**Hand-over note: feed pellet mill for smallholder co-operatives**

I visited a co-operative whose members keep poultry and rabbits. They grind their own feed, lose much of it as dust, and have no mains power at the sheds. They want a diesel feed pellet mill on wheels, with mill, engine and battery in one unit. Plan for 1,000 a year.

What it must do:
- Press 80 kg/h of ground feed into 4 mm pellets about 12 mm long. The length must be adjustable by 2 mm either way.
- Take a 12-litre bucket of meal in one tip.
- Run four hours a day in meal dust. Bearings in the drive should last 5,000 hours.
- Survive a jam without breaking the drive.
- Let the farmer take up wear of the pressing parts from outside, with spanners.

Limits:
- It ships assembled in a crate 1,400 × 500 × 1,050 mm inside.
- Mass is at most 220 kg, without fuel, cooling water and engine oil.
- Two people must be able to push it over concrete.

What it must fit:
- The co-operative's workshop services one engine: a horizontal single-cylinder diesel, 5.96 kW at 2,600 rpm, about 100 kg, with 12 V starter. It measures 390 mm across flywheel and air cleaner. It has four Ø11 foot holes on 146 × 172 mm. Its flywheel has a Ø64 spigot and three M10 threads on a 136 mm circle.
- Local batteries are 60 Ah, in JIS D23 (230 × 172 mm) or EN L2 (242 × 175 mm) cases.

The maker is a farm-machinery works. Its tumbler for breaking edges takes plates up to 300 mm long; longer ones are dressed by hand. Two fitters with a hoist assemble each machine.

**Design reasoning**

**What the meal asks of the machine**

1. **Loads.** The engine gives 5,960 W / 272 rad/s = 21.9 N m. I assume about 15 N/mm² where meal is squeezed under a roller. Over a nip of 39 × 5 mm that is 3 kN, or 9 kN for three rollers. At 80 kg/h the die passes 22 g/s, about 20 cm³/s at 1.1 g/cm³.

**Fitting mill and engine into a 500 mm crate**

2. **Mill and engine stand in line, with the crankshaft across the base.** Side by side, the engine's 390 mm and the gear case's 206 mm make 596 mm, which is too wide. In line, the belts run along the front and the machine is 442 mm wide, from pulleys to air cleaner.

**Pressing: which part turns**

3. **A flat die turns under three rollers whose spider stands still.** If the rollers were carried round a fixed die, their setting screws would turn inside the feed chamber. A still spider can be set by three M10 bolts from outside.

4. **Die: Ø150 × 28, 20MnCr5, case-hardened.** It has 234 holes of Ø4, or 2,940 mm², so strands grow 6.9 mm/s at 80 kg/h. The holes are countersunk from both faces, so the die can be turned over when one face is worn.

5. **Rollers: Ø68 × 39, with 44 flutes.** They cover the whole hole pattern. The spider is forged from 42CrMo4. Its bolts bear at radius 98 and the rollers press at 43.5, so each Ø20 journal bends with 3,000 × 54.5 = 164 N m. That is 208 N/mm² at the root, so the spider is hardened to 38 HRC.

**From 2,600 rpm to a slow upright shaft**

6. **Two V-belts, then a gear pair.** I want the die between 260 and 430 rpm. Belts alone would need a driven pulley of about 99 × 7.6 = 750 mm, lying level on the upright shaft and wider than the crate. Gears of 37 : 8 alone would turn the die at 562 rpm, with nothing to slip in a jam. Belts of 163 : 99 and those gears give 341 rpm and 167 N m at rated power. There is no clutch; the belts slip.

7. **A hypoid pair.** A plain bevel pinion for a Ø160 crown would have a pitch diameter of 160 × 8/37 = 35 mm, hardly more than its Ø30 bearing seat. Passing the pinion 27 mm beside the main shaft lets it grow to Ø54 over its tips. The crown lies above the pinion. The pinion dips in the oil, and the lower main bearing stays about 70 mm above the level plug.

8. **The 9 kN stays in the head.** It goes from die through the throwing disc's hub, shaft collar and 30207 taper bearing into the lower housing. It returns through six M8 bolts (1.5 kN each), the upper housing, the setting bolts and the spider. The gear case carries none of it, so it can be a weldment of 4 to 12 mm plate.

9. **Main shaft: 42CrMo4, Ø30 at the crown and die.** Torsion is 16 × 167,000/(π × 30³) = 31.5 N/mm², with bending added. I estimate a fatigue safety of 1.5 at the keyseats.

**Cutting and letting out**

10. **A fixed knife in slots, 9.7 to 15.3 mm below the die.** Strands meet it and break off. Four vanes on the throwing disc sweep the pellets into the chute.

11. **Hopper: 15 litres, of 1 mm sheet.** Its cone stands at 72° so that meal slides. The rollers lie only 352 mm below its rim, within reach of an arm. So a 2 mm grid with Ø30 holes is welded into the cone 136 mm above them, where ISO 13857 asks for 120 mm, and three M6 screws hold the hopper on its spigot. The rim band is 112 mm high, which leaves 12.2 litres above the grid; at 82 mm it would be only 10.3.

**Holding belt tension on a shaking engine**

12. **The engine stands on two rails that slide 73 mm along the base.** A screw draws them against the belts. Soft mounts would creep under the 800 N belt pull. So a steel sleeve stands in each rubber pad, and an M10 bolt clamps deck, sleeve and rail. At 45 N m the bolt pulls 22 kN, which holds about 3.3 kN sideways at a friction of 0.15. The price is that the pads damp the deck but do not isolate the engine.

13. **Base: a 4 mm folded channel with six ribs and two Ø16 axles.** Cross slots under the gear case line up the pulleys. The battery tray is 222 × 246 mm inside. A bar across the battery's lid is drawn down by two M8 bolts into lugs on the tray.

**Making, at 1,000 a year**

- Base, gear case and tray: S235, mostly laser-cut, folded where needed and welded. The tension bracket is cut and folded likewise, but bolted on. The gear case's two seats are milled after welding, so weld distortion does not reach the gears.
- Base and rails exceed 300 mm, so their edges are dressed by hand. Most smaller plates are tumbled.
- Housings, pinion carrier, pulleys and throwing disc: sand-cast grey iron. Their curved and cored shapes need only patterns and core boxes.
- Crown and pinion: 20MnCr5, cut, case-hardened and lapped as a pair.
- Spider: drop-forged, so that three arms and hub are one piece.
- Wheels: moulded PP, 4,000 a year.
- Hopper: rolled collar and cone, spun rim band, laser-cut grid.
- Battery bar: sawn from PP plate and drilled. It insulates, and acid does not harm it.

Bought: engine, battery, belts, bearings, seals, keys, shims, pads, wheel chocks and fasteners.

**Assembly**

1. Weld and paint base and gear case; fit the wheels.
2. Build the lower housing with shaft, bearings and seal, and lower it into the case.
3. Hold this spindle 30 mm up, pass crown and hub in through the front opening, and lock them with two round nuts.
4. Hold it 9 mm up, enter the carrier with its pinion, lower into mesh and bolt both. Check backlash through the rear hand hole, then close it.
5. Fit pulley, throwing disc, knife, die, rollers, upper housing, setting bolts and chute.
6. Bolt the mill to the base. Set down the engine with its rails and pulley, lay on and tension the belts, then clamp the pads.
7. Fit battery, its bar, cables and hopper; screw the hopper down. Fill with oil and run in.

**Check against the brief**

- 80 kg/h of 4 mm pellets: to be tested.
- Length 12 ± 2 mm: the knife's range covers it; the length at which strands break is to be tested.
- 12-litre bucket: met, 12.2 litres above the grid.
- Four hours a day in dust, with a bearing life of 5,000 h: to be tested; I estimate 9,500 h for the lower main bearing, and about 6,000 h for the 30207 under the full 9 kN, at a catalogue rating of 63 kN. The lives of the pinion's and rollers' bearings still have to be worked out.
- Jam: to be tested; belt slip is the only protection.
- Wear taken up from outside: met, with three M10 bolts and lock nuts, turned by 16 mm spanners. They can lower the rollers by 2 mm, the full depth of the flutes.
- Crate, 1,400 × 500 × 1,050 mm inside: met as drawn, at 1,240 × 442 × 952 mm, and 1,275 mm long with the engine at the end of its belt take-up. The guards must fit inside it too.
- Mass 220 kg: about 200 kg with gear oil as drawn, though I had budgeted 180 kg. That leaves 20 kg for guards and stop pull, which are still to be weighed.
- Pushed by two people: to be tested. Bearing friction needs about 200 × 9.81 × 0.25 × 8/55 = 71 N. No wheel steers; if two people cannot turn the machine, one axle must give way to castors.
- Two fitters with a hoist: to be tested on a first build. The hoist has to lift the engine, about 100 kg, and the finished mill, and hold up the spindle.
- Engine: met, on its own feet and flywheel threads. The rails' holes stand at 146 × 172 mm; the pulley has a Ø64 bore and three holes on a 136 mm circle.
- Battery: met in size for D23 (230 × 172 mm) and L2 (242 × 175 mm) cases, in a tray of 246 × 222 mm. The tray's lip and shoe hold only a case with a foot ledge, so the bar across the lid holds either case, with or without one. At 1 N m its two bolts press with 1,250 N. With the battery's weight of 142 N and a friction of 0.2, that resists (1,250 + 142) × 0.2 = 280 N sideways, twice the weight, when freshly tightened. The PP bar creeps, so the press that lasts, and when to retighten, have to be worked out before release. On an L2 case, 190 mm high, the bar sits 28 mm lower and its bolts still end 16 mm above the deck. The shoe comes off for a case without a ledge that is longer than the 167 mm between lip and shoe.

Weak spots:
- Belts, flywheel and hot exhaust have no guards; this need is missed. A fence would not protect whoever tips in meal, so the machine needs fixed guards over all three. The crate leaves 58 mm of width for them. It has to be worked out how they close the belts from behind too, let the engine slide its 73 mm, clear the starter's nose and stand the exhaust's heat.
- How fast meal passes the hopper's grid is to be tested.
- The outlet has no guard either; this need is missed. It is 84 mm wide and 42 mm high, the chute is open above, and the vanes turn about 15 mm behind its face, so a hand can reach them. A fixed guard must keep fingers out and let the pellets pass; its shape has to be worked out.
- The engine shakes the base; the wheels have no brake and must be chocked. Two chocks are to come with each machine, packed in its crate; they aren't in the model yet.
- The key does not stop the engine. The speed lever does. A stop pull within reach of hopper and chute must cut the fuel even while that lever is locked; how it acts on the bought engine has to be worked out, and until then this need is missed.
- The greased neck bearing needs a stroke of food-grade grease every 8 hours.

The model that follows has neither the guards nor the stop pull. Both hold up its release.

design.py (build123d, millimetres) builds the pieces and their assembly, and ends with product, the parts list, where each made piece names the folder of its shop programs. Its other words: bodies: what moves as one, the first standing still; joins: how the copies of a body hold; joints: a tree, each at 0 in the pose drawn; stops: copies that meet at the end of a range; loops: pins that close a linkage; couples: gears, screws, belts and cables; followers: pushed along until they touch; rolls: how it runs on the floor; springs: their two ends; order: each copy with the way it comes from, and how far; show: about six seconds of the product at work; along: threaded on before the wire is fixed; pushed: stays until it is moved on; yearly: how many are made in a year; spec: the ratings, loads, sizes and flows of such a product; drives: what moves each axis; tools: tool points with their payload; harnesses: wires and cables with their ends, holds and runs, cut to length; fills: oil, gas, sand, potting or vacuum in a vessel, not drawn. Part 1 of 6:

FILE: design.py
"""Flat-die feed pellet mill, 150 mm die and three rollers, belt-driven by a 6 kW diesel engine on a wheeled base."""

from math import acos, asin, atan, atan2, cos, degrees, dist, hypot, log, pi, radians, sin, tan

from build123d import *


# Cut edges that a hand meets are broken so far on castings, long plates and the hopper's thin sheet; the smaller plates are tumbled
EDGE_BREAK, PLATE_BREAK, SHEET_BREAK = 0.5, 0.3, 0.2

# Base
BASE_L, BASE_W, BASE_H, BASE_T, BASE_BEND = 1150, 295, 54, 4, 4
WHEEL_D, WHEEL_W, WHEEL_OUT, WHEEL_PIN = 110, 30, 27, 3.2
WHEEL_FOLDS, WHEEL_WEB, WHEEL_WALL, WHEEL_SPOKE, WHEEL_TURN = 5, 20, 2.5, 2.5, 22
AXLE_D, AXLE_IN, AXLE_OUT, AXLE_PIN, AXLE_SEAT = 16, 10, 56, 47, 2
DECK = WHEEL_D / 2 + AXLE_D / 2 - AXLE_SEAT + BASE_H
AXLE_X = (AXLE_IN, BASE_L - AXLE_IN)
MIDDLE = BASE_W / 2
RIB_X = (0, 280, 630, 770, 930, BASE_L - BASE_T)  # the inner ribs stand beside the mill and the engine's pads
SLOT_W, STAND_SLOT = 13, 80
TRAY_X, TRAY_Y, TRAY_L, TRAY_W, TRAY_H, TRAY_T, TRAY_RELIEF = 389, 160, 226, 250, 54, 2, 5  # takes the 60 Ah cases JIS D23 and EN L2, 242 x 175
LEDGE_H, LEDGE_OUT, LIP_L, LIP_W, LIP_H = 10.5, 4.5, 120, 5, 12  # the battery's foot to EN 50342-2, B1
SHOE_L, SHOE_W, SHOE_H, SHOE_TOE, SHOE_HEEL, SHOE_NIP, SHOE_BOLT = 60, 30, 15, 5, 6, 0.5, 15
BAR_X, BAR_W, BAR_T, BAR_BOLT, TRAY_LUG = -40, 30, 20, 200, (20, 16, 20)  # the bar lies beside the battery's poles
BRACKET_X, BRACKET_L, BRACKET_H, BRACKET_FOOT, BRACKET_T, BRACKET_SLOT = 1104, 208, 70, 38, 5, (28, 14)
BRACKET_BOLTS = [(26, y) for y in (-88, 88)]

# Engine bed
PAD_X, PAD_SPAN, PAD_D, PAD_H = 687, 304, 44, 18
PAD_SLEEVE_D, PAD_SLEEVE_BORE, PAD_WASHER = 25, 11, (10.5, 25, 4)  # the washer to DIN 7349 bridges the slot
RAIL_GAUGE, RAIL_W, RAIL_T = 172, 44, 15
RAIL_Z = DECK + PAD_H
RAIL_Y = (MIDDLE - RAIL_GAUGE / 2, MIDDLE + RAIL_GAUGE / 2)
SLACKEN, TIGHTEN = 25, 48  # the take-up is 3% of the belts' length
LUG_X, LUG_T, SCREW_Z, SCREW_L = 955, 15, 163, 180

# Gear case
MILL_X, MILL_Y = 131, 190
STAND_W, STAND_H, STAND_T, STAND_FRONT, STAND_BACK = 242, 246, 8, 106, 100
CASE_W, CASE_T, FRONT_T, CASE_FRONT, CASE_SIDE, CASE_BACK, CASE_BACK_W = 236, 4, 10, 45, 46, 96, 140
POST_W, POST_T = 35, 6
STAND_BOLTS = [(x, y) for y in (-85, 83) for x in (-102, 102)]
CASE_Z = DECK + STAND_T
STAND_TOP = CASE_Z + STAND_H + STAND_T
FACING, FACING_ROOM = 2, 1  # the seats of housing and carrier are milled so deep into the welded case, and so far past their flanges
FILLER, FILLER_H, SOCKET_D, OIL_HOLE, PLUG_D, PLUG_BOSS, PLUG_TAP = (101, 46), 21, 20, 13, 12, 26, 13
PLUG_Z, PLUG_SEAL = (12, 105), (12.2, 15.9, 1.5)  # drain and oil level, and their rings to DIN 7603
HATCH_BORE, HATCH_D, HATCH_T, HATCH_PCD, HATCH_BOLTS = 90, 122, 8, 106, 6  # the hand hole in the case's back

# Hypoid pair: the crown's cones are given as rise over radius, from the pinion's axis
CROWN_TEETH, PINION_TEETH, OFFSET, DROP = 37, 8, 27, 13
CROWN_IN, CROWN_MID, CROWN_R, CROWN_BACK, CROWN_WEB = 56, 68, 80, 42, 12
CROWN_BORE, CROWN_PCD, CROWN_BOLTS = 82, 98, 8
SPIRAL, PRESSURE, TOOTH_SHARE, BACKLASH, CROWNING, ROOT_R = 25, 20, 0.42, 0.2, 0.05, 1.5
TIP_CONE, PITCH_CONE, ROOT_CONE, CLEAR_CONE = 0.273, 0.295, 0.362, 0.014
PINION_TOE, PINION_HEEL, PINION_TOE_D, PINION_HEEL_D = 49, 76, 37, 54

# Pinion carrier: lengths run outward from its joint face
CARRIER_D, CARRIER_T, CARRIER_PCD, CARRIER_BOLTS, CARRIER_TURN, CARRIER_PILOT = 226, 9, 204, 8, 16, 180
DOME_R, DOME_H, DOME_WALL, NOSE_L, SPOT_D, SPOT_Z, SPOT_H = 90, 44, 6, 158, 25, 7.4, 30
RIDGES = ((-67, 48, 100), (77, 60, 64))  # place, height and radius; the right one keeps a wall behind a bolt's spot face
HUMP_W, HUMP_L, HUMP_DRAFT, HUMP_EDGE, CHEEK_W, CHEEK_H, CHEEK_OUT = 60, 118, 2.5, 5, 52, 31, 97
PILOT_H, PILOT_PLAY, GASKET_T = 4, 0.04, 0.5
JOINT_FACE = CASE_FRONT + GASKET_T
HEAD_BEARING, TAIL_BEARING, THRUST_BEARING = (30, 62, 17.25, 16, 14), (25, 52, 16.25, 15, 13), (35, 72, 18.25, 17, 15)  # 30206, 30205, 30207
PINION_SHIM, HEAD_AT, SPACER_AT, TAIL_AT, NUT_AT, PULLEY_AT = 0.5, 35, 110, 142.5, 189.5, 204.5
TIGHT, SNUG = 0.007, 0.012  # on the radius of a bearing's seat: m5 on shafts, N7 in housings
SLIP = 0.008  # likewise, H7: the 6206's outer ring stands still under its load, and slides up to its shim
QUENCH_R = 0.5  # the least inside corner of a piece that is hardened
RELIEF, RELIEF_L = 0.6, 3.2  # the undercuts at the pinion's shoulders
SEAL_D, SEAL_W, NUT_PIN = 35, 8, 18.5
CORD, CORD_ROOM, CORD_ROOM_L, SPLINE_AT = 1.5, 1.2, 2.5, TAIL_AT + 2  # an O-ring keeps the oil out of the splines
SPLINES, SPLINE_ROOT, SPLINE_D, SPLINE_W, SPLINE_PLAY = 6, 21, 25, 5, 0.08  # ISO 14, 6 x 21 x 25
FLANGE_D, FLANGE_T, PULLEY_PCD, PULLEY_TURN = 100, 10, 80, 24

# Belt drive: ISO 4183 grooves, section B
PULLEY_D, PULLEY_W, PULLEY_WEB, PULLEY_RECESS = 170, 44, 10, 124
PULLEY_SEAT, NUT_ROOM_D, NUT_ROOM_H = 3, 36, 12
DRIVER_D, DRIVER_BORE, DRIVER_L, DRIVER_EAR, DRIVER_PCD, DRIVER_TURN = 106, 64, 69, 9, 136, 68
GROOVE_W, GROOVE_DATUM, GROOVE_DEPTH, GROOVE_PITCH, GROOVE_ANGLE = 14, 3.5, 14.5, 19, 34
BELT_H, COG_PITCH = 11, 10

# Lower housing and main shaft: heights run up from the housing's foot
FOOT_D, FOOT_T, FOOT_PCD, FOOT_BOLTS = 190, 9, 160, 6
NECK_D, BOWL_Z, FLOOR_Z, BAND_Z, PARTING = 88, 70, 78, 140, 154
BOWL_D, BAND_D, BOWL_BORE, REGISTER_D, REGISTER_H = 165, 171, 151, 161, 3
QUILL_D, QUILL_L, CUP_Z, NIPPLE_Z, NIPPLE_R, NIPPLE_ANGLE = 72, 80, 50, 43, 48, 40
WEEP_D, WEEP_L, WEEP_Z, WEEP_ANGLE, WEEP_SLOPE = 6, 14, 68, 180, 40  # the way out for spent grease, between the 30207 and the dust cover
HAUNCH_Z, HAUNCH_R, HAUNCH_BLEND, NECK_SEAL_D, NECK_SEAL_Z = 58, 70, 12, 62, 31
RADIAL_BEARING, ROLLER_BEARING = (30, 62, 16, 40.2), (20, 47, 14, 28.6)  # 6206, 6204
EAR_W, EAR_R, EAR_BOLT_R, EAR_BOLT_SPAN, LOWER_EAR, UPPER_EAR = 78, 115, 100, 60, 20, 15
ARMS = (-90, 30, 150)
OUTLET_ANGLE, SPOUT_W, SPOUT_R, SPOUT_TOP, OUTLET_W, OUTLET_TOP = 110, 100, 86, 126, 84, 120
CHUTE_T, CHUTE_R, CHUTE_Z, CHUTE_RUN, CHUTE_SLOPE, CHUTE_SCREW_R, CHUTE_SCREW_Z = 1.5, 87, 73, 72, 27, 76, (94, 108)
KNIFE_T, KNIFE_W, KNIFE_REACH, KNIFE_EDGE, KNIFE_BEVEL, KNIFE_LAND, KNIFE_HOLLOW = 2, 30, 65, 49, 20, 0.2, 50
KNIFE_BEND, KNIFE_GAP, KNIFE_SCREW_Z, KNIFE_SCREW_SPAN = 3, 12, 131, 15
COLLAR_D, COLLAR_TOP, DIE_BORE, DIE_THREAD, HUB_BORE, HUB_PLAY, HUB_D, HUB_L = 44, 88, 30, 25, 30, 0.01, 54, 50
HUB_SHIM, BEARING_SHIM = 1, 1  # picked for the gears' backlash and for the main bearings' end play
KEY_W, KEY_H, KEY_SINK, KEY_RISE, KEYWAY_W, DIE_KEY_L, HUB_KEY_L = 8, 7, 4, 3.3, 8.06, 50, 40  # DIN 6885, D10 in the hubs
KEY_ANGLES, TAB_ANGLE = (0, 180), 90  # die and crown hub have two keys each
HUB_FLANGE_T, LOCK_THREAD, LOCK_THREAD_L, THREAD_RELIEF, TAB_GROOVE = 9, 30, 22, (1.2, 3), (5, 2.5, 13)
END_WASHER_D, END_WASHER_T, DIE_WASHER_D, DIE_WASHER_T, TAB_T, ROUND_NUT_H = 45, 5, 45, 5, 1.25, 7
DISC_D, DISC_HUB, DISC_DROP, DISC_RECESS, VANE_H = 146, 46, 6, (33, 43), 12
SHAFT_FELT, ROLLER_FELT = (5, 4), (4, 3)  # width and thickness
SHAFT_FELT_Z, ROLLER_FELT_Z, FELT_GRIP = 2, 1.5, 1.4
DIE_D, DIE_T, DIE_HOLE, DIE_INLET, DIE_LIFT_PCD = 150, 28, 4, 6, 41
DIE_RINGS = [(28 + 6.4 * k, 24 + 6 * k) for k in range(6)]  # radius and number of holes

# Upper housing and rollers
CHAMBER_BORE, CHAMBER_H, SHOULDER_R, SPIGOT_H = 154, 95, 84.8, 18
POCKET_W, POCKET_R, POCKET_H, ADJUST_R, ADJUST_L = 37, 113, 72, 98, 60
GUIDE_W, GUIDE_R, GUIDE_H, GUIDE_CORNER = 16.3, 106, 52, 6.5
ROLLER_D, ROLLER_W, ROLLER_IN, ROLLER_END, ROLLER_GAP, ROLLER_LIFT = 68, 39, 24, 6, 0.1, 3
FLUTES, FLUTE_MODULE, FLUTE_DEPTH = 44, 1.5, 2  # hobbed like a gear's stub teeth
ROLLER_SPACER, RACE_RELIEF, COVER_D, COVER_T, COVER_BOSS, COVER_PCD, COVER_TAP, COVER_DRILL = 2, 40, 63, 3, (36, 6), 55, 9, 12
SPIDER_D, SPIDER_H, ARM_ROOT, ARM_SHOULDER, ARM_L = 40, 34, 22, 26, 102
ARM_FLAT, GUIDE_FLAT_L, BOLT_FLAT_L, FLAT_RUNOUT = 16, 32, 14, 6
CLIP_GROOVE, RING_CORNER = (19, 1.3), 1  # groove to DIN 471; the radius of a ball bearing's corners and of the journals' roots

# Hopper
HOPPER_T, NECK_R, NECK_H, CONE_H, MOUTH_R, MOUTH_H, SEAM_ANGLE = 1, 83, 29, 184, 142, 112, -90
BUTT_WRAP, CONE_WRAP, NECK_HOLE, NECK_HOLE_Z = 359.9, 356, 6.6, 8
NECK_ANGLES, GRID_Z, GRID_T, GRID_HOLE = (0, 120, 240), 80, 2, 30  # the screws stand between the adjusting bolts
GRID_RINGS = [(20 + 34 * k, count) for k, count in enumerate((3, 10, 16))]  # radius and number of holes
JOGGLE = ((0, 0), (1.1, 5.5), (0.6, 14))  # the cone's lap: out from the wall, and along it
WELD_MARK, WELD_PITCH = (0.1, 4, 1.5), 4  # the prints of the seam welder's wheel: depth, width and length

# Engine: sizes run from the crankshaft's axis, and across from the base's front face
CRANK_X, CRANK_Z, CYLINDER_Y, TANK_Y = 741, 317, 126, 142
BORE, THROW, ROD_L, CRANK_ANGLE, HEAD_X = 80, 40, 135, 60, 215
FLYWHEEL_D, FLYWHEEL_FACE, FLYWHEEL_HUB, RING_TEETH, RING_MODULE = 364, 28, 13, 146, 2.5
TANK_X, TANK_HALF, TANK_Z, TANK_SEAM, TANK_T, FLANK_SLOPE = (-223, -14), 112, 115, 199, 1.2, 0.36
TANK_PANEL = 48  # half the width of the raised middle of its top
TANK_FEET = [(x, y) for x in (-135, -35) for y in (60, 196)]
WATER_X, WATER_HALF, WATER_Z, WATER_T, TOP_COVER_X = (16, 314), 107, (121, 269), 4.5, 68
FUNNEL_X, FUNNEL_Z, FUNNEL_T, FUNNEL_MOUTH = 148, 274, 4, (100, 176)
FUEL_CAP, VENT, EYE, SILENCER, SILENCER_STUDS = (-89, TANK_Y, 271), (30, 174, 269), (43, 110, 270), (393, 44, 107), 52
FOOT_X, ENGINE_FOOT_T, REAR_X, PORT, PORT_BOLTS, PORT_TURN = (-16, 130), 13, -108, (262, 12), 66, 67
STARTER, SOLENOID, KEY_AT, SWITCH_L, STAY = (-195, -40), (-238, -99), (-219, 160, 74), 38, (102, 71)
SPEED_LEVER, DECOMPRESSOR, CLIP_Y, CLIP_ANGLE = (95, 246, 35), (337.5, 176, 0), 186, 140

# Inside the engine
CHAMBER_HALF, CASE_HALF, BLOCK_HALF, CASE_TOP, BLOCK_TOP = 44, 52, 62, 104, 120
BLOCK_X, LINER_D, LINER_L, LINER_LIP, LINER_SEALS, JACKET_X = 214, 92, 138, (98, 6), (114, 120), (104, 203)
MAIN_BEARING, MAIN_SPAN, HOUSING_D, HOUSING_T, HOUSING_LUGS = (50, 90, 20, 62.5), 84, 120, 8, (138, 6, 46)  # 6210
HUB_BACK, COIL_Y, CRANK_SEAL_Y, CRANK_NOSE, NOSE_THREAD, CRANK_PIN_D, FLYWHEEL_KEY_Z, FLYWHEEL_KEY_L = 32, 35, 46, 44, 36, 44, -8, 40
WEB_Y, WEB_T, WEB_HALF, WEIGHT_R, WEIGHT_SWING, WEIGHT_SEAT, WEIGHT_BOLT_SPAN = 27, 22, 31, 72, 75, 56, 36
GUDGEON_D, GUDGEON_L, RING_Z, RING_H, RING_DEPTH = 28, 68, (18, 25, 31), 2.5, 3.5
SHELL_T, SHELL_W, BIG_END_W, ROD_BOLT_SPAN, SQUIRT_D, SQUIRT_ANGLE = 2, 28, 31.8, 60, 2.5, 38
TIMING_MODULE, TIMING_TEETH, TIMING_Y, TIMING_W, TIMING_BORE, TIMING_END, CAM_ANGLE = 2, 32, 191, 16, 30, 175, -44
CAM_JOURNALS, CAM_END_D, BUSH_T = (22, 42), 20, 2
VALVE_CAM, FUEL_CAM, CAM_OPEN = (15, 5.5, 4), (11, 4, 3), 114  # base radius, lift and nose radius; the angle over which a cam lifts
FULL_LIFT = (256, 464, 776)  # degrees of crank after firing: exhaust valve, inlet valve, pump plunger, which delivers from 20 before top centre
VALVE_SPAN, VALVE_D, STEM_D, VALVE_L, GUIDE_X, PORT_D = 38, 32, 8, 106, (254, 296), 26
HEAD_TOP, HEAD_Z, SPRING_X, SPRING_L, SWIRL, INJECTOR_TOP, INJECTOR_UNIONS = 312, (-62, 72), 276, 35, (234, 112, 36), (284, 82, 104), (68, 84)
PUSH_SLOPE, TAPPET_L, PUSHROD_L, PUSH_BALL, ROCKER_AT, ROCKER_SHAFT = 6, 56, 180, 8, (326, -23), 12
HEAD_BOLTS, HEAD_BOLT_L = ((312, 40, 52), (299, 38, -42)), 115  # seat, to each side, height
OIL_MODULE, OIL_TEETH, OIL_GEAR_W, OIL_FACE, OIL_COVER_T, OIL_DRIVE, OIL_PIN = 1.25, 18, 12, 44, 5, (12, 4.5), 8  # 2.8 litres a minute
GALLERY_Y, OIL_RING_Y, ROCKER_FEED, OIL_FILLER, DIPSTICK = 76, 60, (285, -33), (-10, 216, 92), (-50, 188, -112)
STRAINER_X, STRAINER_Y, STRAINER_Z, STRAINER_D, STRAINER_L, STRAINER_NOSE = 184, 110, -146, 18, 92, 8
BALL_D, BALL_LIFT, NEEDLE_LIFT, NEEDLE_TOP, SMALL_SPRING_L, RELIEF_Y, WAY_PLUG = 6, 1, 0.5, 57, 14, 34, (5, 4)
FUEL_COCK, WATER_COCK_X, FILTER, SPIGOT_L, CLEANER_Y, ELEMENT_Z, CLEANER_Z = (-66, 232), 246, (70, 276, 104), 8, 306, 110, (85, 140, 205)
PUMP_Y, PUMP_L, PUMP_INLET, PUMP_BOLTS, PUMP_SEAT, PLUNGER_D = 224, 120, 206.5, 50, 95, 7
PLUNGER_L, SPILL_D, HELIX_AT, HELIX_W, HELIX_SLOPE = 126, 2, 122.5, 1.5, 35
SLEEVE_AT, SLEEVE_ARM, SLEEVE_TURN = 12, 25, 11
GOVERNOR_AT, GOVERNOR_SPRING, GOVERNOR_BALLS, GOVERNOR_BALL_D, GOVERNOR_PCD, GOVERNOR_LIFT, KNOB_R = (40, 232), (200, 47), 6, 12, 44, 4, 62
STOP_ANGLE, FULL_SPEED, SPRING_PIN, STOP_FINGER_Y, STOP_FINGER_W, STOP_PLAY = -12, 40, 8, 214, 4, 0.35
STARTER_TEETH, STARTER_THROW, COLLAR_Y, COLLAR_W, FORK_PIN = 12, 15, 70.5, 5.1, 5
STARTER_FACE, STARTER_JOINT, STARTER_END, THROUGH_PCD, ARMATURE_SLOTS = 38, 172, 196, 72, 23
YOKE_BORE, YOKE_D, STRAP_W, STRAP_T, GROMMET_WALL, BRUSH_LINER = 82, 90, 12, 2, 2, 1
SOLENOID_Y, SOLENOID_CORE, TERMINAL, BLADE, LUG_Y = (45, 124, 150), 115, (-8, 8), (-6, -17), 158

# Battery
BATTERY_X, BATTERY_L, BATTERY_W, BATTERY_H, POST_X, POST_Y, POST_D = 367, 172, 230, 218, 46, 89, 17  # length and width of JIS D23
LID_SEAM, LID_PANEL, LID_NOTCH, SEAM_W, CHARGE_EYE = -16, (70, 63), (5, 14), 1.5, (41, 22)
CELLS, CELL_L, CELL_PITCH, CELL_Z, PLATES, PLATE_PITCH, STRAP_TOP = 6, 160, 35, (4, 196), 5, 6, 188
CLAMP_D, CLAMP_H, CLAMP_STUD, CLAMP_SCREW, POST_COLLAR = 23, 11, 37, 19, 3

# Worked out
CARRIER_Z = CASE_Z + STAND_H / 2
PINION_X, PINION_Z = MILL_X + OFFSET, CARRIER_Z - DROP
FOOT_Z = STAND_TOP + GASKET_T
DIE_TOP = FOOT_Z + PARTING
ROLLER_Z = DIE_TOP + ROLLER_GAP + ROLLER_D / 2
HOPPER_Z, CONE_LEAN = DIE_TOP + CHAMBER_H, atan((MOUTH_R - NECK_R) / CONE_H)
HUB_Z = FOOT_Z - QUILL_L - HUB_SHIM - HUB_L
HUB_FLANGE = PINION_Z + CROWN_BACK - HUB_Z
DISC_H = PARTING - DIE_T - COLLAR_TOP
SHAFT_SHOULDER, HUB_SEAT_END, DIE_SEAT_END = RADIAL_BEARING[2] - QUILL_L, -QUILL_L - HUB_L, PARTING - 1
SHAFT_BOTTOM, SHAFT_TOP, COLLAR_Z = HUB_SEAT_END - LOCK_THREAD_L, PARTING + 14, CUP_Z + THRUST_BEARING[2]
DIE_KEY_Z, HUB_KEY_Z = DIE_SEAT_END - DIE_KEY_L / 2, HUB_SEAT_END + 2 + HUB_KEY_L / 2
BATTERY_WALL = BATTERY_L / 2 - 3
SHOE_X = BATTERY_X + BATTERY_WALL + 0.3
BAR_SPAN = TRAY_W + TRAY_LUG[1]
BELT_Y = MILL_Y - JOINT_FACE - PULLEY_AT
DRIVER_GROOVES = [(0.5 - k) * GROOVE_PITCH - BELT_Y - FLYWHEEL_HUB for k in range(3)]
BELT_SPAN = hypot(CRANK_X - PINION_X, CRANK_Z - PINION_Z)
BELT_SLOPE = degrees(atan2(CRANK_Z - PINION_Z, CRANK_X - PINION_X))
SPIDER_ARMS = [angle - ARMS[0] for angle in ARMS]
JOURNAL_R, FLUTE_SHIFT = ROLLER_IN + ROLLER_END, (ROLLER_D / 2 - FLUTE_DEPTH) / FLUTE_MODULE - FLUTES / 2 + 1.25
CLIP_R = JOURNAL_R + 2 * ROLLER_BEARING[2] + ROLLER_SPACER
SOLE = RAIL_Z + RAIL_T - CRANK_Z
ROD_ANGLE = degrees(asin(THROW * sin(radians(CRANK_ANGLE)) / ROD_L))
CRANK_PIN = (THROW * cos(radians(CRANK_ANGLE)), THROW * sin(radians(CRANK_ANGLE)))
PISTON_PIN = CRANK_PIN[0] + ROD_L * cos(radians(ROD_ANGLE))
CAM_X, CAM_Z = [1.5 * TIMING_MODULE * TIMING_TEETH * share(radians(CAM_ANGLE)) for share in (cos, sin)]
PLUNGER_LIFT = (sum(FUEL_CAM[:2]) - FUEL_CAM[2]) * cos(radians(FULL_LIFT[2] - CRANK_ANGLE) / 2) + FUEL_CAM[2] - FUEL_CAM[0]
PUMP_X = CAM_X + FUEL_CAM[0] + PLUNGER_LIFT + 4 + SPRING_L
VALVE_Y = (CYLINDER_Y - VALVE_SPAN / 2, CYLINDER_Y + VALVE_SPAN / 2)
BLOCK_FRONT, BLOCK_BACK = CYLINDER_Y - BLOCK_HALF, CYLINDER_Y + BLOCK_HALF
OIL_X, IDLER_X = CAM_X + OIL_MODULE * OIL_TEETH / 2, CAM_X + OIL_MODULE * OIL_TEETH
DELIVERY_Z, RELIEF_Z, SUCTION_Z, SPRING_BACK = CAM_Z + 12, CAM_Z + 4, CAM_Z - 14, SMALL_SPRING_L + 2.2
FORK_L, FORK_ANGLE = dist(STARTER, SOLENOID), degrees(atan2(SOLENOID[1] - STARTER[1], SOLENOID[0] - STARTER[0]))
FORK_PIVOT, FORK_TILT = Rot(0, 0, FORK_ANGLE) * Pos(FORK_L / 2, 0, STARTER_THROW / 2 - COLLAR_Y), degrees(asin(STARTER_THROW / FORK_L))
STARTER_ANGLE, STARTER_RATIO, BRUSH_Z = degrees(atan2(STARTER[1], STARTER[0])), RING_TEETH / STARTER_TEETH, -STARTER_JOINT - 9
BRUSH_BACK = YOKE_BORE / 2 - BRUSH_LINER

# Thread: across flats, head height, nut height, washer bore, outside and thickness
METRIC = {4: (7, 2.8, 3.2, 4.3, 9, 0.8), 6: (10, 4, 5.2, 6.4, 12, 1.6), 8: (13, 5.3, 6.8, 8.4, 16, 1.6),
          10: (16, 6.4, 8.4, 10.5, 20, 2), 12: (18, 7.5, 10.8, 13, 24, 2.5), 16: (24, 10, 14.8, 17, 30, 3)}
WASHER = {d: sizes[5] for d, sizes in METRIC.items()}
# DIN 127 B spring washer: bore, outside and thickness
SPRING_WASHER = {6: (6.2, 11.8, 1.6), 8: (8.2, 14.8, 2), 10: (10.2, 18.1, 2.2)}
LOCK_T = {d: sizes[2] for d, sizes in SPRING_WASHER.items()}

CUT = Mode.SUBTRACT
UP = (Align.CENTER, Align.CENTER, Align.MIN)
FRONT, BACK, RIGHT, LEFT, OVER = Rot(90, 0, 0), Rot(-90, 0, 0), Rot(0, 90, 0), Rot(0, -90, 0), Rot(180, 0, 0)


# Sketches and features that many pieces share

def outline(*corners, on=Plane.XZ):
    """A closed sketch through corners (u, v) or (u, v, radius)."""
    points = [c[:2] for c in corners]
    area = sum(a[0] * b[1] - a[1] * b[0] for a, b in zip(points, points[1:] + points[:1]))
    with BuildSketch(on) as sketch:
        Polygon(*(points if area > 0 else points[::-1]), align=None)
        for u, v, *radius in corners:
            if radius:
                fillet(sketch.vertices().sort_by_distance((u, v, 0))[0], radius[0])
    return sketch.sketch


def panel(u0, u1, v0, v1, radius=0, on=Plane.XY):
    """A rectangle by its sides, with round corners."""
    return outline(*[(u, v, radius) if radius else (u, v) for u, v in ((u0, v0), (u1, v0), (u1, v1), (u0, v1))], on=on)


def level(z):
    return Plane.XY.offset(z)


def across(y):
    """The plane of x and z at y; it faces the front."""
    return Plane.XZ.offset(-y)


def radial(angle, r=0):
    """The upright plane that faces outward at that angle, r from the axis."""
    return Plane(origin=polar(r, angle, 0), x_dir=polar(1, angle + 90, 0), z_dir=polar(1, angle, 0))


def polar(r, angle, *z):
    return (r * cos(radians(angle)), r * sin(radians(angle)), *z)


def up(z):
    return Pos(0, 0, z)


def turn(angle):
    return Rot(0, 0, angle)


def circle_of(pcd, count, start=0):
    return [Rot(0, 0, start + 360 * k / count) * Pos(pcd / 2, 0) for k in range(count)]


def rod(start, end, d, mode=Mode.ADD):
    """A round bar or hole from point to point."""
    way = Vector(end) - Vector(start)
    add(Solid.make_cylinder(d / 2, way.length, Plane(origin=start, z_dir=way)), mode=mode)


def block(x0, x1, y0, y1, z0, z1, radius=0, mode=Mode.ADD):
    """A block by its faces, rounded on all edges."""
    box = Solid.make_box(x1 - x0, y1 - y0, z1 - z0, Plane(origin=(x0, y0, z0)))
    add(box.fillet(radius, box.edges()) if radius else box, mode=mode)


def hexagon(flats, on=Plane.XY):
    return outline(*[polar(flats / 2 / cos(radians(30)), 60 * k) for k in range(6)], on=on)


def pipe(points, d, bend, mode=Mode.ADD, bore=0):
    """A round section swept through points, with bends of that radius."""
    with BuildLine() as path:
        FilletPolyline(*points, radius=bend)
    with BuildSketch(Plane(origin=points[0], z_dir=Vector(points[1]) - Vector(points[0]))) as section:
        Circle(d / 2)
        if bore:
            Circle(bore / 2, mode=CUT)
    sweep(section.sketch, path.wire(), mode=mode)


def blend(part, radius, *ends):
    """Fillets the corners where the last feature meets the body, but for those in its flat ends at these heights."""
    fillet([edge for edge in part.edges(Select.NEW) if all(abs(edge.center().Z - z) > 0.01 for z in ends)], radius)


def rims(part, radius):
    """The round edges of that radius."""
    return [edge for edge in part.edges().filter_by(GeomType.CIRCLE) if abs(edge.radius - radius) < 0.01]


def ring(bore, outside, height):
    with BuildPart() as part:
        Cylinder(outside / 2, height, align=UP)
        Hole(bore / 2)
    return part.part


def keyway_section(bore, radius=0, z=0):
    return panel(0, bore / 2 + KEY_RISE, -KEYWAY_W / 2, KEYWAY_W / 2, radius, level(z))


def keyway(bore, z0, z1, radius=0, angles=(0,)):
    for angle in angles:
        extrude(turn(angle) * keyway_section(bore, radius, z0), z1 - z0, mode=CUT)


def keyseat(d, z, length, angles=(0,)):
    with BuildSketch(*[radial(angle, d / 2 - KEY_SINK) for angle in angles]) as seat:
        with Locations((0, z)):
            SlotOverall(length, KEY_W, rotation=90)
    extrude(seat.sketch, KEY_H, mode=CUT)


def spline_section(z, play=0):
    with BuildSketch(level(z)) as sketch:
        with PolarLocations(0, SPLINES // 2):
            Rectangle(SPLINE_D + 2, SPLINE_W - play)
        Circle(SPLINE_D / 2 - play, mode=Mode.INTERSECT)
        Circle((SPLINE_ROOT - play) / 2)
        fillet(sketch.edges().filter_by(GeomType.LINE).vertices(), QUENCH_R)
    return sketch.sketch


def spur(module, teeth, shift=0, backlash=0, on=Plane.XY):
    """The section of an involute gear, with a gap on the x axis."""
    pitch, angle = module * teeth / 2, radians(PRESSURE)
    base, root, tip = pitch * cos(angle), pitch + module * (shift - 1.25), pitch + module * (shift + 1)
    start = max(base, root + 0.45 * module)

    def flank(r, side):
        roll = acos(base / r)
        return side * degrees((pi / 2 - 2 * shift * tan(angle) + backlash / module) / teeth - tan(angle) + angle + tan(roll) - roll)

    with BuildSketch() as gap:
        with BuildLine():
            left, right = [ThreePointArc(*[polar(r, flank(r, side)) for r in (start, (start + tip) / 2, tip + 0.1)]) for side in (1, -1)]
            floor = flank(start, 1) - degrees(0.2 * module / root)
            Polyline(left @ 0, polar(root, floor), polar(root, -floor), right @ 0)
            Polyline(left @ 1, (tip + 1, 0), right @ 1)
        make_face()
    with BuildSketch(on) as sketch:
        Circle(tip)
        with PolarLocations(0, teeth):
            add(gap.sketch, mode=CUT)
    return sketch.sketch


def vee(depth):
    """Half the width of a belt groove, so far under the rim."""
    return GROOVE_W / 2 + (GROOVE_DATUM - depth) * tan(radians(GROOVE_ANGLE / 2))


def groove(d, z):
    """The section of a belt groove, with both its edges broken."""
    r = d / 2
    flank = [(r + 1, vee(EDGE_BREAK) + EDGE_BREAK + 1), (r - EDGE_BREAK, vee(EDGE_BREAK)), (r - GROOVE_DEPTH, vee(GROOVE_DEPTH))]
    return outline(*[(u, z + half) for u, half in flank], *[(u, z - half) for u, half in flank[::-1]])


# Base

def make_base():
    outer, inner = BASE_BEND + BASE_T, BASE_BEND
    with BuildPart() as part:
        extrude(outline((0, -BASE_H), (0, 0, outer), (BASE_W, 0, outer), (BASE_W, -BASE_H), (BASE_W - BASE_T, -BASE_H),
                        (BASE_W - BASE_T, -BASE_T, inner), (BASE_T, -BASE_T, inner), (BASE_T, -BASE_H), on=Plane.YZ), BASE_L)
        with BuildSketch():
            # Cross slots line the mill's pulley up with the engine's
            with Locations(*[(MILL_X + x, MILL_Y + y - STAND_SLOT / 2) for x, y in STAND_BOLTS]):
                RectangleRounded(SLOT_W, STAND_SLOT + SLOT_W, 3)
            # Lengthwise slots for the belt's tension
            with Locations(*[(x + (TIGHTEN - SLACKEN) / 2, y) for x in (PAD_X, PAD_X + PAD_SPAN) for y in RAIL_Y]):
                SlotOverall(SLACKEN + TIGHTEN + 10, 11)
            with Locations((SHOE_X + SHOE_BOLT, TRAY_Y)):
                Circle(10 / 2)  # for the battery shoe's bolt
            with Locations((BRACKET_X, MIDDLE)), Locations(*BRACKET_BOLTS):
                Circle(9 / 2)
        extrude(amount=-BASE_T, mode=CUT)
        ends, (soles, under, deck) = part.faces().group_by(Axis.X), part.faces().filter_by(Plane.XY).group_by(Axis.Z)
        slots = under[0].inner_wires() + deck[0].inner_wires()
        chamfer((ends[0] + ends[-1]).edges() + soles.edges().filter_by(Axis.X) + slots.edges(), PLATE_BREAK)
        for x in AXLE_X:
            rod((x, 0, WHEEL_D / 2 - DECK), (x, BASE_W, WHEEL_D / 2 - DECK), AXLE_D, CUT)
    return part.part


def make_base_rib():
    half = BASE_W / 2 - BASE_T
    with BuildPart() as part:
        extrude(outline((-half, -BASE_H), (half, -BASE_H), (half, -BASE_T, BASE_BEND), (-half, -BASE_T, BASE_BEND), on=Plane.YZ), BASE_T)
    return part.part


def make_axle():
    with BuildPart() as part:
        Cylinder(AXLE_D / 2, BASE_W + 2 * AXLE_OUT)
        chamfer(part.edges().filter_by(GeomType.CIRCLE), 1)
        for z in (-MIDDLE - AXLE_PIN, MIDDLE + AXLE_PIN):
            rod((-AXLE_D, 0, z), (AXLE_D, 0, z), WHEEL_PIN, CUT)
    return part.part


def make_wheel():
    """The web is folded: five pockets from each face, in turn."""
    r, half, web, hub, bore = WHEEL_D / 2, WHEEL_W / 2, WHEEL_WEB / 2, WHEEL_OUT - 0.5, AXLE_D / 2 + 0.15
    spread = 90 / WHEEL_FOLDS
    apex = Vector(WHEEL_SPOKE / 2 / sin(radians(spread)) - 1, 0)
    with BuildPart() as pocket:
        with BuildSketch(level(web + 2)) as sector:
            Polygon(apex, apex + polar(WHEEL_D, -spread), apex + polar(WHEEL_D, spread), align=None)
            Circle(r - 3.8, mode=Mode.INTERSECT)
            Circle(11.3, mode=CUT)
            fillet(sector.vertices(), 1.3)
        extrude(amount=WHEEL_WALL - WHEEL_WEB - 2, taper=1)
        fillet(pocket.edges().group_by(Axis.Z)[0], 0.8)
    with BuildPart() as part:
        revolve(outline((bore, 0), (bore + 0.25, -hub), (10.8, -hub), (11.1, -web, 0.6), (r - 3.6, -web, 1), (r - 3.4, -half), (r - 0.3, -half, 2), (r, 0),
                        (r - 0.3, half, 2), (r - 3.4, half), (r - 3.6, web, 1), (11.1, web, 0.6), (10.9, half + 3, 1), (bore + 0.2, half + 3)), Axis.Z)
        with PolarLocations(0, WHEEL_FOLDS, WHEEL_TURN), Locations(Pos(), Rot(0, 0, 2 * spread) * Rot(180, 0, 0)):
            add(pocket.part, mode=CUT)
    return part.part


def make_battery_tray():
    """Four flanges folded up, with open corners that drain."""
    t = TRAY_T
    with BuildPart() as part:
        for plane, half, length in ((Plane.XZ, TRAY_L / 2, TRAY_W), (Plane.YZ, TRAY_W / 2, TRAY_L)):
            extrude(outline((-half, TRAY_H), (-half, 0, 2 * t), (half, 0, 2 * t), (half, TRAY_H), (half - t, TRAY_H),
                            (half - t, t, t), (t - half, t, t), (t - half, TRAY_H), on=plane), length / 2 - TRAY_RELIEF, both=True)
        with Locations((SHOE_X + SHOE_BOLT - TRAY_X, 0)):
            Hole(9 / 2)
    return part.part


def make_tray_lip():  # one ledge of the battery slides under it
    with BuildPart() as part:
        Box(LIP_W, LIP_L, LIP_H)
    return part.part


def make_battery_shoe():  # its heel stands on the tray, and its toe is drawn down on the battery's other ledge
    heel = SHOE_W - SHOE_HEEL
    with BuildPart() as part:
        extrude(outline((0, LEDGE_H), (0, SHOE_H), (SHOE_W, SHOE_H), (SHOE_W, 0), (heel, 0), (heel, SHOE_NIP), (SHOE_TOE, SHOE_NIP), (SHOE_TOE, LEDGE_H)), SHOE_L / 2, both=True)
        with Locations((SHOE_BOLT, 0)):
            Hole(9 / 2)
    return part.part


def make_tray_lug():
    with BuildPart() as part:
        Box(*TRAY_LUG)
        Hole(8 / 2)  # M8
    return part.part


def make_battery_bar():  # it holds down a case with or without ledges
    with BuildPart() as part:
        Box(BAR_W, BAR_SPAN + BAR_W, BAR_T, align=UP)
        chamfer(part.edges(), 1)
        with Locations((0, -BAR_SPAN / 2), (0, BAR_SPAN / 2)):
            Hole(9 / 2)
    return part.part


def make_tension_bracket():
    t, half = BRACKET_T, BRACKET_L / 2
    with BuildPart() as part:
        extrude(outline((0, BRACKET_H), (0, 0, 2 * t), (BRACKET_FOOT, 0), (BRACKET_FOOT, t), (t, t, t), (t, BRACKET_H)), half, both=True)
        fillet(part.edges().filter_by(Axis.X).group_by(Axis.Z)[-1], 6)
        with BuildSketch(Plane.YZ):
            with Locations((-RAIL_GAUGE / 2, SCREW_Z - DECK)):
                SlotOverall(*BRACKET_SLOT, rotation=90)
        extrude(amount=t, mode=CUT)
        with Locations(*BRACKET_BOLTS):
            Hole(9 / 2)
    return part.part


RAIL_ENDS, RAIL_FEET = [Pos(x, 0, RAIL_T) for x in (0, PAD_SPAN)], [Pos(CRANK_X + x - PAD_X, 0, RAIL_T) for x in FOOT_X]


def make_engine_rail():
    with BuildPart() as part:
        with BuildSketch():
            with Locations((PAD_SPAN / 2, 0)):
                SlotCenterToCenter(PAD_SPAN, RAIL_W)
        extrude(amount=RAIL_T)
        chamfer(part.edges().filter_by(Plane.XY), PLATE_BREAK)
        with Locations(*RAIL_ENDS):
            Hole(10 / 2)  # M10
        with Locations(*RAIL_FEET):
            Hole(11 / 2)
    return part.part


def make_rail_lug():
    height = SCREW_Z - RAIL_Z - RAIL_T
    with BuildPart() as part:
        extrude(outline((-15, -height), (15, -height), (15, 15, 8), (-15, 15, 8), on=Plane.XY), LUG_T)
        Hole(12 / 2)  # M12
    return part.part


def make_engine_pad():
    """1 mm higher when free: the bolt squeezes it to its sleeve's length, and it damps the deck."""
    with BuildPart() as part:
        Cylinder(PAD_D / 2, PAD_H, align=UP)
        fillet(part.edges().filter_by(GeomType.CIRCLE), 2.5)
        Hole(PAD_SLEEVE_D / 2)
    return part.part


def make_pad_sleeve():  # clamped between rail and deck, it carries the belts' pull
    return ring(PAD_SLEEVE_BORE, PAD_SLEEVE_D, PAD_H)


# Gear case

def make_stand_foot():
    with BuildPart() as part:
        extrude(panel(-STAND_W / 2, STAND_W / 2, -STAND_FRONT, STAND_BACK, 2), STAND_T)
        with Locations(*STAND_BOLTS):
            Hole(11 / 2)
    return part.part


def make_stand_top():
    half, back = STAND_W / 2, CASE_BACK_W / 2 + 2
    with BuildPart() as part:
        extrude(outline((-half, -STAND_FRONT, 2), (half, -STAND_FRONT, 2), (half, CASE_SIDE + 2, 6), (back, STAND_BACK, 6),
                        (-back, STAND_BACK, 6), (-half, CASE_SIDE + 2, 6), on=Plane.XY), STAND_T + FACING)
        with Locations(up(STAND_T + FACING)):
            CounterBoreHole(QUILL_D / 2, FOOT_D / 2 + FACING_ROOM, FACING)
        with Locations(*circle_of(FOOT_PCD, FOOT_BOLTS)):
            Hole(8 / 2)  # M8
        with Locations(FILLER):
            Hole(OIL_HOLE / 2)
    return part.part


def make_case_front():
    with BuildPart() as part:
        extrude(panel(-CASE_W / 2, CASE_W / 2, -STAND_H / 2, STAND_H / 2, on=level(-FRONT_T)), FRONT_T + FACING)
        with Locations(up(FACING)):
            CounterBoreHole(CARRIER_PILOT / 2, CARRIER_D / 2 + FACING_ROOM, FACING)
        rod((0, 0, -CASE_FRONT), (0, STAND_H / 2, -CASE_FRONT), QUILL_D, CUT)  # the quill's bore runs on through its back
        with Locations(*circle_of(CARRIER_PCD, CARRIER_BOLTS, CARRIER_TURN)):
            Hole(10 / 2)  # M10
    return part.part


def make_case_shell():
    t, half, back, front = CASE_T, CASE_W / 2, CASE_BACK_W / 2, FRONT_T - CASE_FRONT
    bend = atan2(half - back, CASE_BACK - CASE_SIDE)
    outside = [(half, front), (half, CASE_SIDE, 2 * t), (back, CASE_BACK, 2 * t)]
    inside = [(half - t, front), (half - t, CASE_SIDE - t * tan(bend / 2), t), (back - t * tan(pi / 4 - bend / 2), CASE_BACK - t, t)]
    outside, inside = [side + [(-x, *rest) for x, *rest in side[::-1]] for side in (outside, inside)]
    with BuildPart() as part:
        extrude(outline(*outside, *inside[::-1], on=Plane.XY), STAND_H)
        for z, d in zip(PLUG_Z, (OIL_HOLE, HATCH_BORE)):
            rod((0, CASE_BACK - t, z), (0, CASE_BACK, z), d, CUT)
    return part.part


HATCH_SCREWS = circle_of(HATCH_PCD, HATCH_BOLTS)


def make_hatch_ring():  # through it the crown's backlash and tooth marking are read
    with BuildPart() as part:
        add(ring(HATCH_BORE, HATCH_D, HATCH_T))
        with Locations(*HATCH_SCREWS):
            Hole(6 / 2)  # M6
    return part.part


def make_hatch_gasket():
    return gasket(HATCH_BORE, HATCH_D, HATCH_SCREWS, 6.6)


def make_hatch_cover():
    with BuildPart() as part:
        Cylinder(HATCH_D / 2, HATCH_T, align=UP)
        Hole(PLUG_D / 2)  # M12 x 1.5, for the level plug
        with Locations(*HATCH_SCREWS):
            Hole(6.6 / 2)
    return part.part


def make_stand_post():
    with BuildPart() as part:
        Box(POST_T, POST_W, STAND_H, align=UP)
    return part.part


def socket(height):
    """A weld socket, tapped M12 x 1.5 at the end away from the seam."""
    with BuildPart() as part:
        Cylinder(SOCKET_D / 2, height, align=UP)
        chamfer(part.edges().sort_by(Axis.Z)[-1], 1.5)
        with Locations(up(height)):
            CounterBoreHole((PLUG_D - 1.5) / 2, PLUG_D / 2, PLUG_TAP)
    return part.part


def make_filler_neck():
    return socket(FILLER_H)


def make_plug_boss():
    return socket(PLUG_BOSS)


# Hypoid drive

def crown_flank(r, cone, side):
    """The angle of a crown tooth's flank, at radius r on that cone: straight-sided teeth on a logarithmic spiral."""
    half = TOOTH_SHARE * pi / CROWN_TEETH + (cone - PITCH_CONE) * tan(radians(PRESSURE)) / cos(radians(SPIRAL))
    return tan(radians(SPIRAL)) * log(r / CROWN_MID) + side * half


def crown_gap(r):
    """The section of the gap between two crown teeth, square to the radius at r."""
    middle = crown_flank(r, PITCH_CONE, 0) + pi / CROWN_TEETH

    def corner(cone, side):
        turn = 0
        for _ in range(3):
            turn = crown_flank(r / cos(turn), cone, side) + (1 - side) * pi / CROWN_TEETH - middle
        return r * tan(turn), cone * r / cos(turn)

    mouth = TIP_CONE - CLEAR_CONE
    return outline(corner(mouth, 1), (*corner(ROOT_CONE, 1), ROOT_R), (*corner(ROOT_CONE, -1), ROOT_R), corner(mouth, -1), on=radial(degrees(middle) - 90, r))


def pinion_gap(reach):
    """The section that a crown tooth sweeps out of the pinion, so far from the crown's axis; toe and heel are eased, so that the teeth bear in their middle."""
    play = BACKLASH + CROWNING * ((2 * reach - PINION_TOE - PINION_HEEL) / (PINION_HEEL - PINION_TOE)) ** 2

    def flank(r, side):
        turns = []
        for step in range(-200, 201):
            turn = radians(step / 3)
            x, z = OFFSET + r * sin(turn), r * cos(turn)
            out = hypot(x, reach)
            if z / out >= TIP_CONE - CLEAR_CONE:
                turns.append(turn - (atan2(x, reach) - crown_flank(out, z / out, side)) * CROWN_TEETH / PINION_TEETH)
        turn = (max(turns) if side > 0 else min(turns)) + side * play / r
        return r * sin(turn), r * cos(turn)

    radii = [hypot(OFFSET, reach) * (TIP_CONE - CLEAR_CONE + (ROOT_CONE - TIP_CONE) * share) for share in (0, 0.1, 0.25, 0.45, 0.7, 1.05)]
    left, right = [[flank(r, side) for r in radii] for side in (-1, 1)]
    with BuildSketch(level(reach - JOINT_FACE)) as sketch:
        with BuildLine():
            Spline(*left)
            Spline(*right)
            Line(left[0], right[0])
            Polyline(left[-1], (Vector(left[-1]) + Vector(right[-1])) * 0.6, right[-1])
        make_face()
    return sketch.sketch


def make_crown_gear():
    web = CROWN_BACK - CROWN_WEB
    with BuildPart() as gap:
        loft([crown_gap(r) for r in range(CROWN_IN - 2, CROWN_R + 3, 7)])
    with BuildPart() as part:
        revolve(outline((CROWN_BORE / 2, web), (CROWN_IN, web, 1), (CROWN_IN, CROWN_IN * TIP_CONE), (CROWN_R, CROWN_R * TIP_CONE),
                        (CROWN_R, CROWN_BACK - 3), (CROWN_R - 3, CROWN_BACK), (CROWN_BORE / 2 + 1, CROWN_BACK), (CROWN_BORE / 2, CROWN_BACK - 1)), Axis.Z)
        with PolarLocations(0, CROWN_TEETH):
            add(gap.part, mode=CUT)
        with Locations(*circle_of(CROWN_PCD, CROWN_BOLTS)):
            Hole(8 / 2)  # M8
    return part.part


def undercut(r, z):
    """The corners of a relief in which the grinding wheel runs out, above a shoulder at z."""
    return [(r - RELIEF, z, RELIEF), (r - RELIEF, z + 1), (r, z + RELIEF_L)]

def make_pinion_shaft():
    toe, heel, back, end = PINION_TOE - JOINT_FACE, PINION_HEEL - JOINT_FACE, HEAD_AT - PINION_SHIM, NUT_AT + 24
    head, tail, splined = HEAD_BEARING[0] / 2 + TIGHT, TAIL_BEARING[0] / 2 + TIGHT, NUT_AT - 2.5
    with BuildPart() as gap:
        loft([pinion_gap(PINION_TOE - 1.5 + 3 * k) for k in range(11)])
    with BuildPart() as part:
        revolve(outline((0, toe), (PINION_TOE_D / 2, toe), (PINION_HEEL_D / 2, heel), (19, heel, 1), (19, back),
                        *undercut(head, back), (head, HEAD_AT + 17), (head - 0.5, HEAD_AT + 19), (head - 0.5, SPACER_AT),
                        *undercut(tail, SPACER_AT), (tail, SPLINE_AT), (8, SPLINE_AT), (8, end - 1.5), (6.5, end), (0, end)), Axis.Z)  # M16 x 1.5 at the end
        extrude(spline_section(SPLINE_AT, SPLINE_PLAY), splined - SPLINE_AT)
        with PolarLocations(0, PINION_TEETH):
            add(gap.part, mode=CUT)
        rod((0, -10, NUT_AT + NUT_PIN), (0, 10, NUT_AT + NUT_PIN), 4, CUT)
    return part.part


def dome(inset, start):
    """The carrier's bell over the crown gear."""
    r, top = DOME_R - inset, DOME_H - inset
    revolve(outline((0, start), (r, start), (r - 1.5, 22 - inset / 2, 14 - inset), (58 - inset / 3, top, 40 - inset), (0, top)), Axis.Z)


NOSE_PLANE, NOSE_AXIS = Plane.XZ.shift_origin((OFFSET, 0, 0)).offset(DROP), Axis((OFFSET, -DROP, 0), (0, 0, 1))
HEAD_SEAT, TAIL_SEAT = HEAD_AT + HEAD_BEARING[2], TAIL_AT - TAIL_BEARING[2]


def carrier_rib():
    """The upright rib from the flange to the nose, toward which it thins."""
    x, foot = OFFSET - 12, CARRIER_T - 1
    with BuildPart() as part:
        extrude(outline((-101, foot), (101, foot), (99, 16, 3), (62, 52, 40), (34 - DROP, 112), (-34 - DROP, 112), (-72, 48, 40), (-99, 16, 3), on=Plane.YZ.offset(x)), 6, both=True)
        extrude(outline((x - 4.5, 0), (x + 4.5, 0), (x + 2, 120), (x - 2, 120)), CARRIER_D / 2, both=True, mode=Mode.INTERSECT)
    return part.part


def carrier_ridge(x, height, radius):
    """An arch over one side of the bell, which runs out on the flange in two points."""
    centre = height - radius
    with BuildPart() as part:
        revolve(outline((x - 12, 2 * centre), (x + 12, 2 * centre), (x + 2.2, centre - radius, 2), (x - 2.2, centre - radius, 2)), Axis((0, 0, centre), (1, 0, 0)))
        split(bisect_by=level(CARRIER_T - 1))
    return part.part


def carrier_hump():
    """The flat-sided hump over the oil channel, from the bell to the nose."""
    half, lean = HUMP_W / 2, HUMP_L * tan(radians(HUMP_DRAFT))
    with BuildPart() as part:
        extrude(outline((-72, 16), (-40, 86, 60), (4, HUMP_L), (OFFSET, HUMP_L), (OFFSET, 16), on=across(-DROP)), half, both=True)
        extrude(outline((-DROP - half, 0), (half - DROP, 0), (half - DROP - lean, HUMP_L), (lean - half - DROP, HUMP_L), on=Plane.YZ), DOME_R, both=True, mode=Mode.INTERSECT)
        fillet([edge for edge in part.edges().filter_by(Axis.Y, reverse=True) if edge.center().X < 0 and edge.center().Z > 17], HUMP_EDGE)
    return part.part


def carrier_cheek():
    """The swelling of the bell outside the left arch."""
    with BuildPart() as part:
        extrude(panel(-CHEEK_OUT, -40, -CHEEK_W / 2, CHEEK_W / 2, 18, level(1)), CHEEK_H - 1, taper=5)
        fillet(part.edges().group_by(Axis.Z)[-1], 13)
    return part.part


def carrier_body():
    """The carrier's outside, as cast."""
    with BuildPart() as part:
        dome(0, 1)
        revolve(outline((0, 26), (41, 26), (38.5, 62, 60), (36, NOSE_L), (0, NOSE_L), on=NOSE_PLANE), NOSE_AXIS)
        blend(part, 10)
        for swelling in (carrier_hump(), carrier_cheek()):
            add(swelling)
            blend(part, 6, 1)
        revolve(outline((0, 0), (CARRIER_D / 2, 0), (CARRIER_D / 2 - 0.3, CARRIER_T, 1), (0, CARRIER_T)), Axis.Z)
        blend(part, 5)
        for rib, radius in zip((*[carrier_ridge(*ridge) for ridge in RIDGES], carrier_rib()), (3, 2, 3)):
            add(rib)
            blend(part, radius)
    return part.part


def carrier_room():
    """The room under the bell, and the channel that takes oil round the head bearing to the tail bearing."""
    with BuildPart() as part:
        extrude(outline((-58, 22), (-11, 22), (-11, 59, 4), (12, 60, 8), (12, 104, 8), (-3, 104, 10), (-34.5, 81, 53), (-58, 30, 8), on=across(-DROP)), 18, both=True)
        fillet([edge for edge in part.edges().filter_by(Plane.XZ) if edge.center().Z > 23], 5)
        dome(DOME_WALL, -10)
    return part.part


def make_pinion_carrier():
    head, tail, pilot = HEAD_BEARING[1] / 2 - SNUG, TAIL_BEARING[1] / 2 - SNUG, CARRIER_PILOT / 2 - PILOT_PLAY
    with BuildPart() as part:
        add(carrier_body())
        revolve(outline((0, -PILOT_H), (pilot - 1, -PILOT_H), (pilot, 1 - PILOT_H), (pilot, 0), (0, 0)), Axis.Z)
        add(carrier_room(), mode=CUT)
        # Cup seats 62 and 52 N7, the outer one shared with the seal; cored between them
        revolve(outline((0, 20), (head, 20), (head, HEAD_SEAT), (head - 4, HEAD_SEAT), (tail - 3.5, TAIL_SEAT),
                        (tail, TAIL_SEAT), (tail, NOSE_L - 0.8), (tail + 0.8, NOSE_L), (0, NOSE_L), on=NOSE_PLANE), NOSE_AXIS, mode=CUT)
        with Locations(*[Pos(0, 0, SPOT_Z + SPOT_H) * place for place in circle_of(CARRIER_PCD, CARRIER_BOLTS, CARRIER_TURN)]):
            CounterBoreHole(11 / 2, SPOT_D / 2, SPOT_H)
    return part.part


def gasket(pilot, outside, bolts, hole):
    with BuildPart() as part:
        add(ring(pilot + 1, outside, GASKET_T))
        with Locations(*bolts):
            Hole(hole / 2)
    return part.part


def make_carrier_gasket():
    return gasket(CARRIER_PILOT, CARRIER_D, circle_of(CARRIER_PCD, CARRIER_BOLTS, CARRIER_TURN), 11)


def make_pinion_spacer():  # ground to length for the bearings' preload
    return ring(TAIL_BEARING[0] + 0.2, 32, TAIL_AT - TAIL_BEARING[3] - SPACER_AT)


def make_splined_flange():
    face, seat, r = PULLEY_AT - TAIL_AT, NUT_AT - TAIL_AT, FLANGE_D / 2 - 0.03
    room = SPLINE_D / 2 + CORD_ROOM
    with BuildPart() as part:
        revolve(outline((0, CORD_ROOM_L), (room, CORD_ROOM_L, 0.6), (room, 0.5), (room + 0.3, 0), (SEAL_D / 2 - 1, 0), (SEAL_D / 2, 2), (SEAL_D / 2, 24), (24, 34),
                        (24, face - FLANGE_T, 3), (r, face - FLANGE_T), (r, face - 1), (r - 1, face), (17, face), (17, seat, 1), (0, seat)), Axis.Z)
        extrude(spline_section(0), seat, mode=CUT)
        with Locations(*circle_of(PULLEY_PCD, 4, PULLEY_TURN)):
            Hole(8 / 2)  # M8
    return part.part
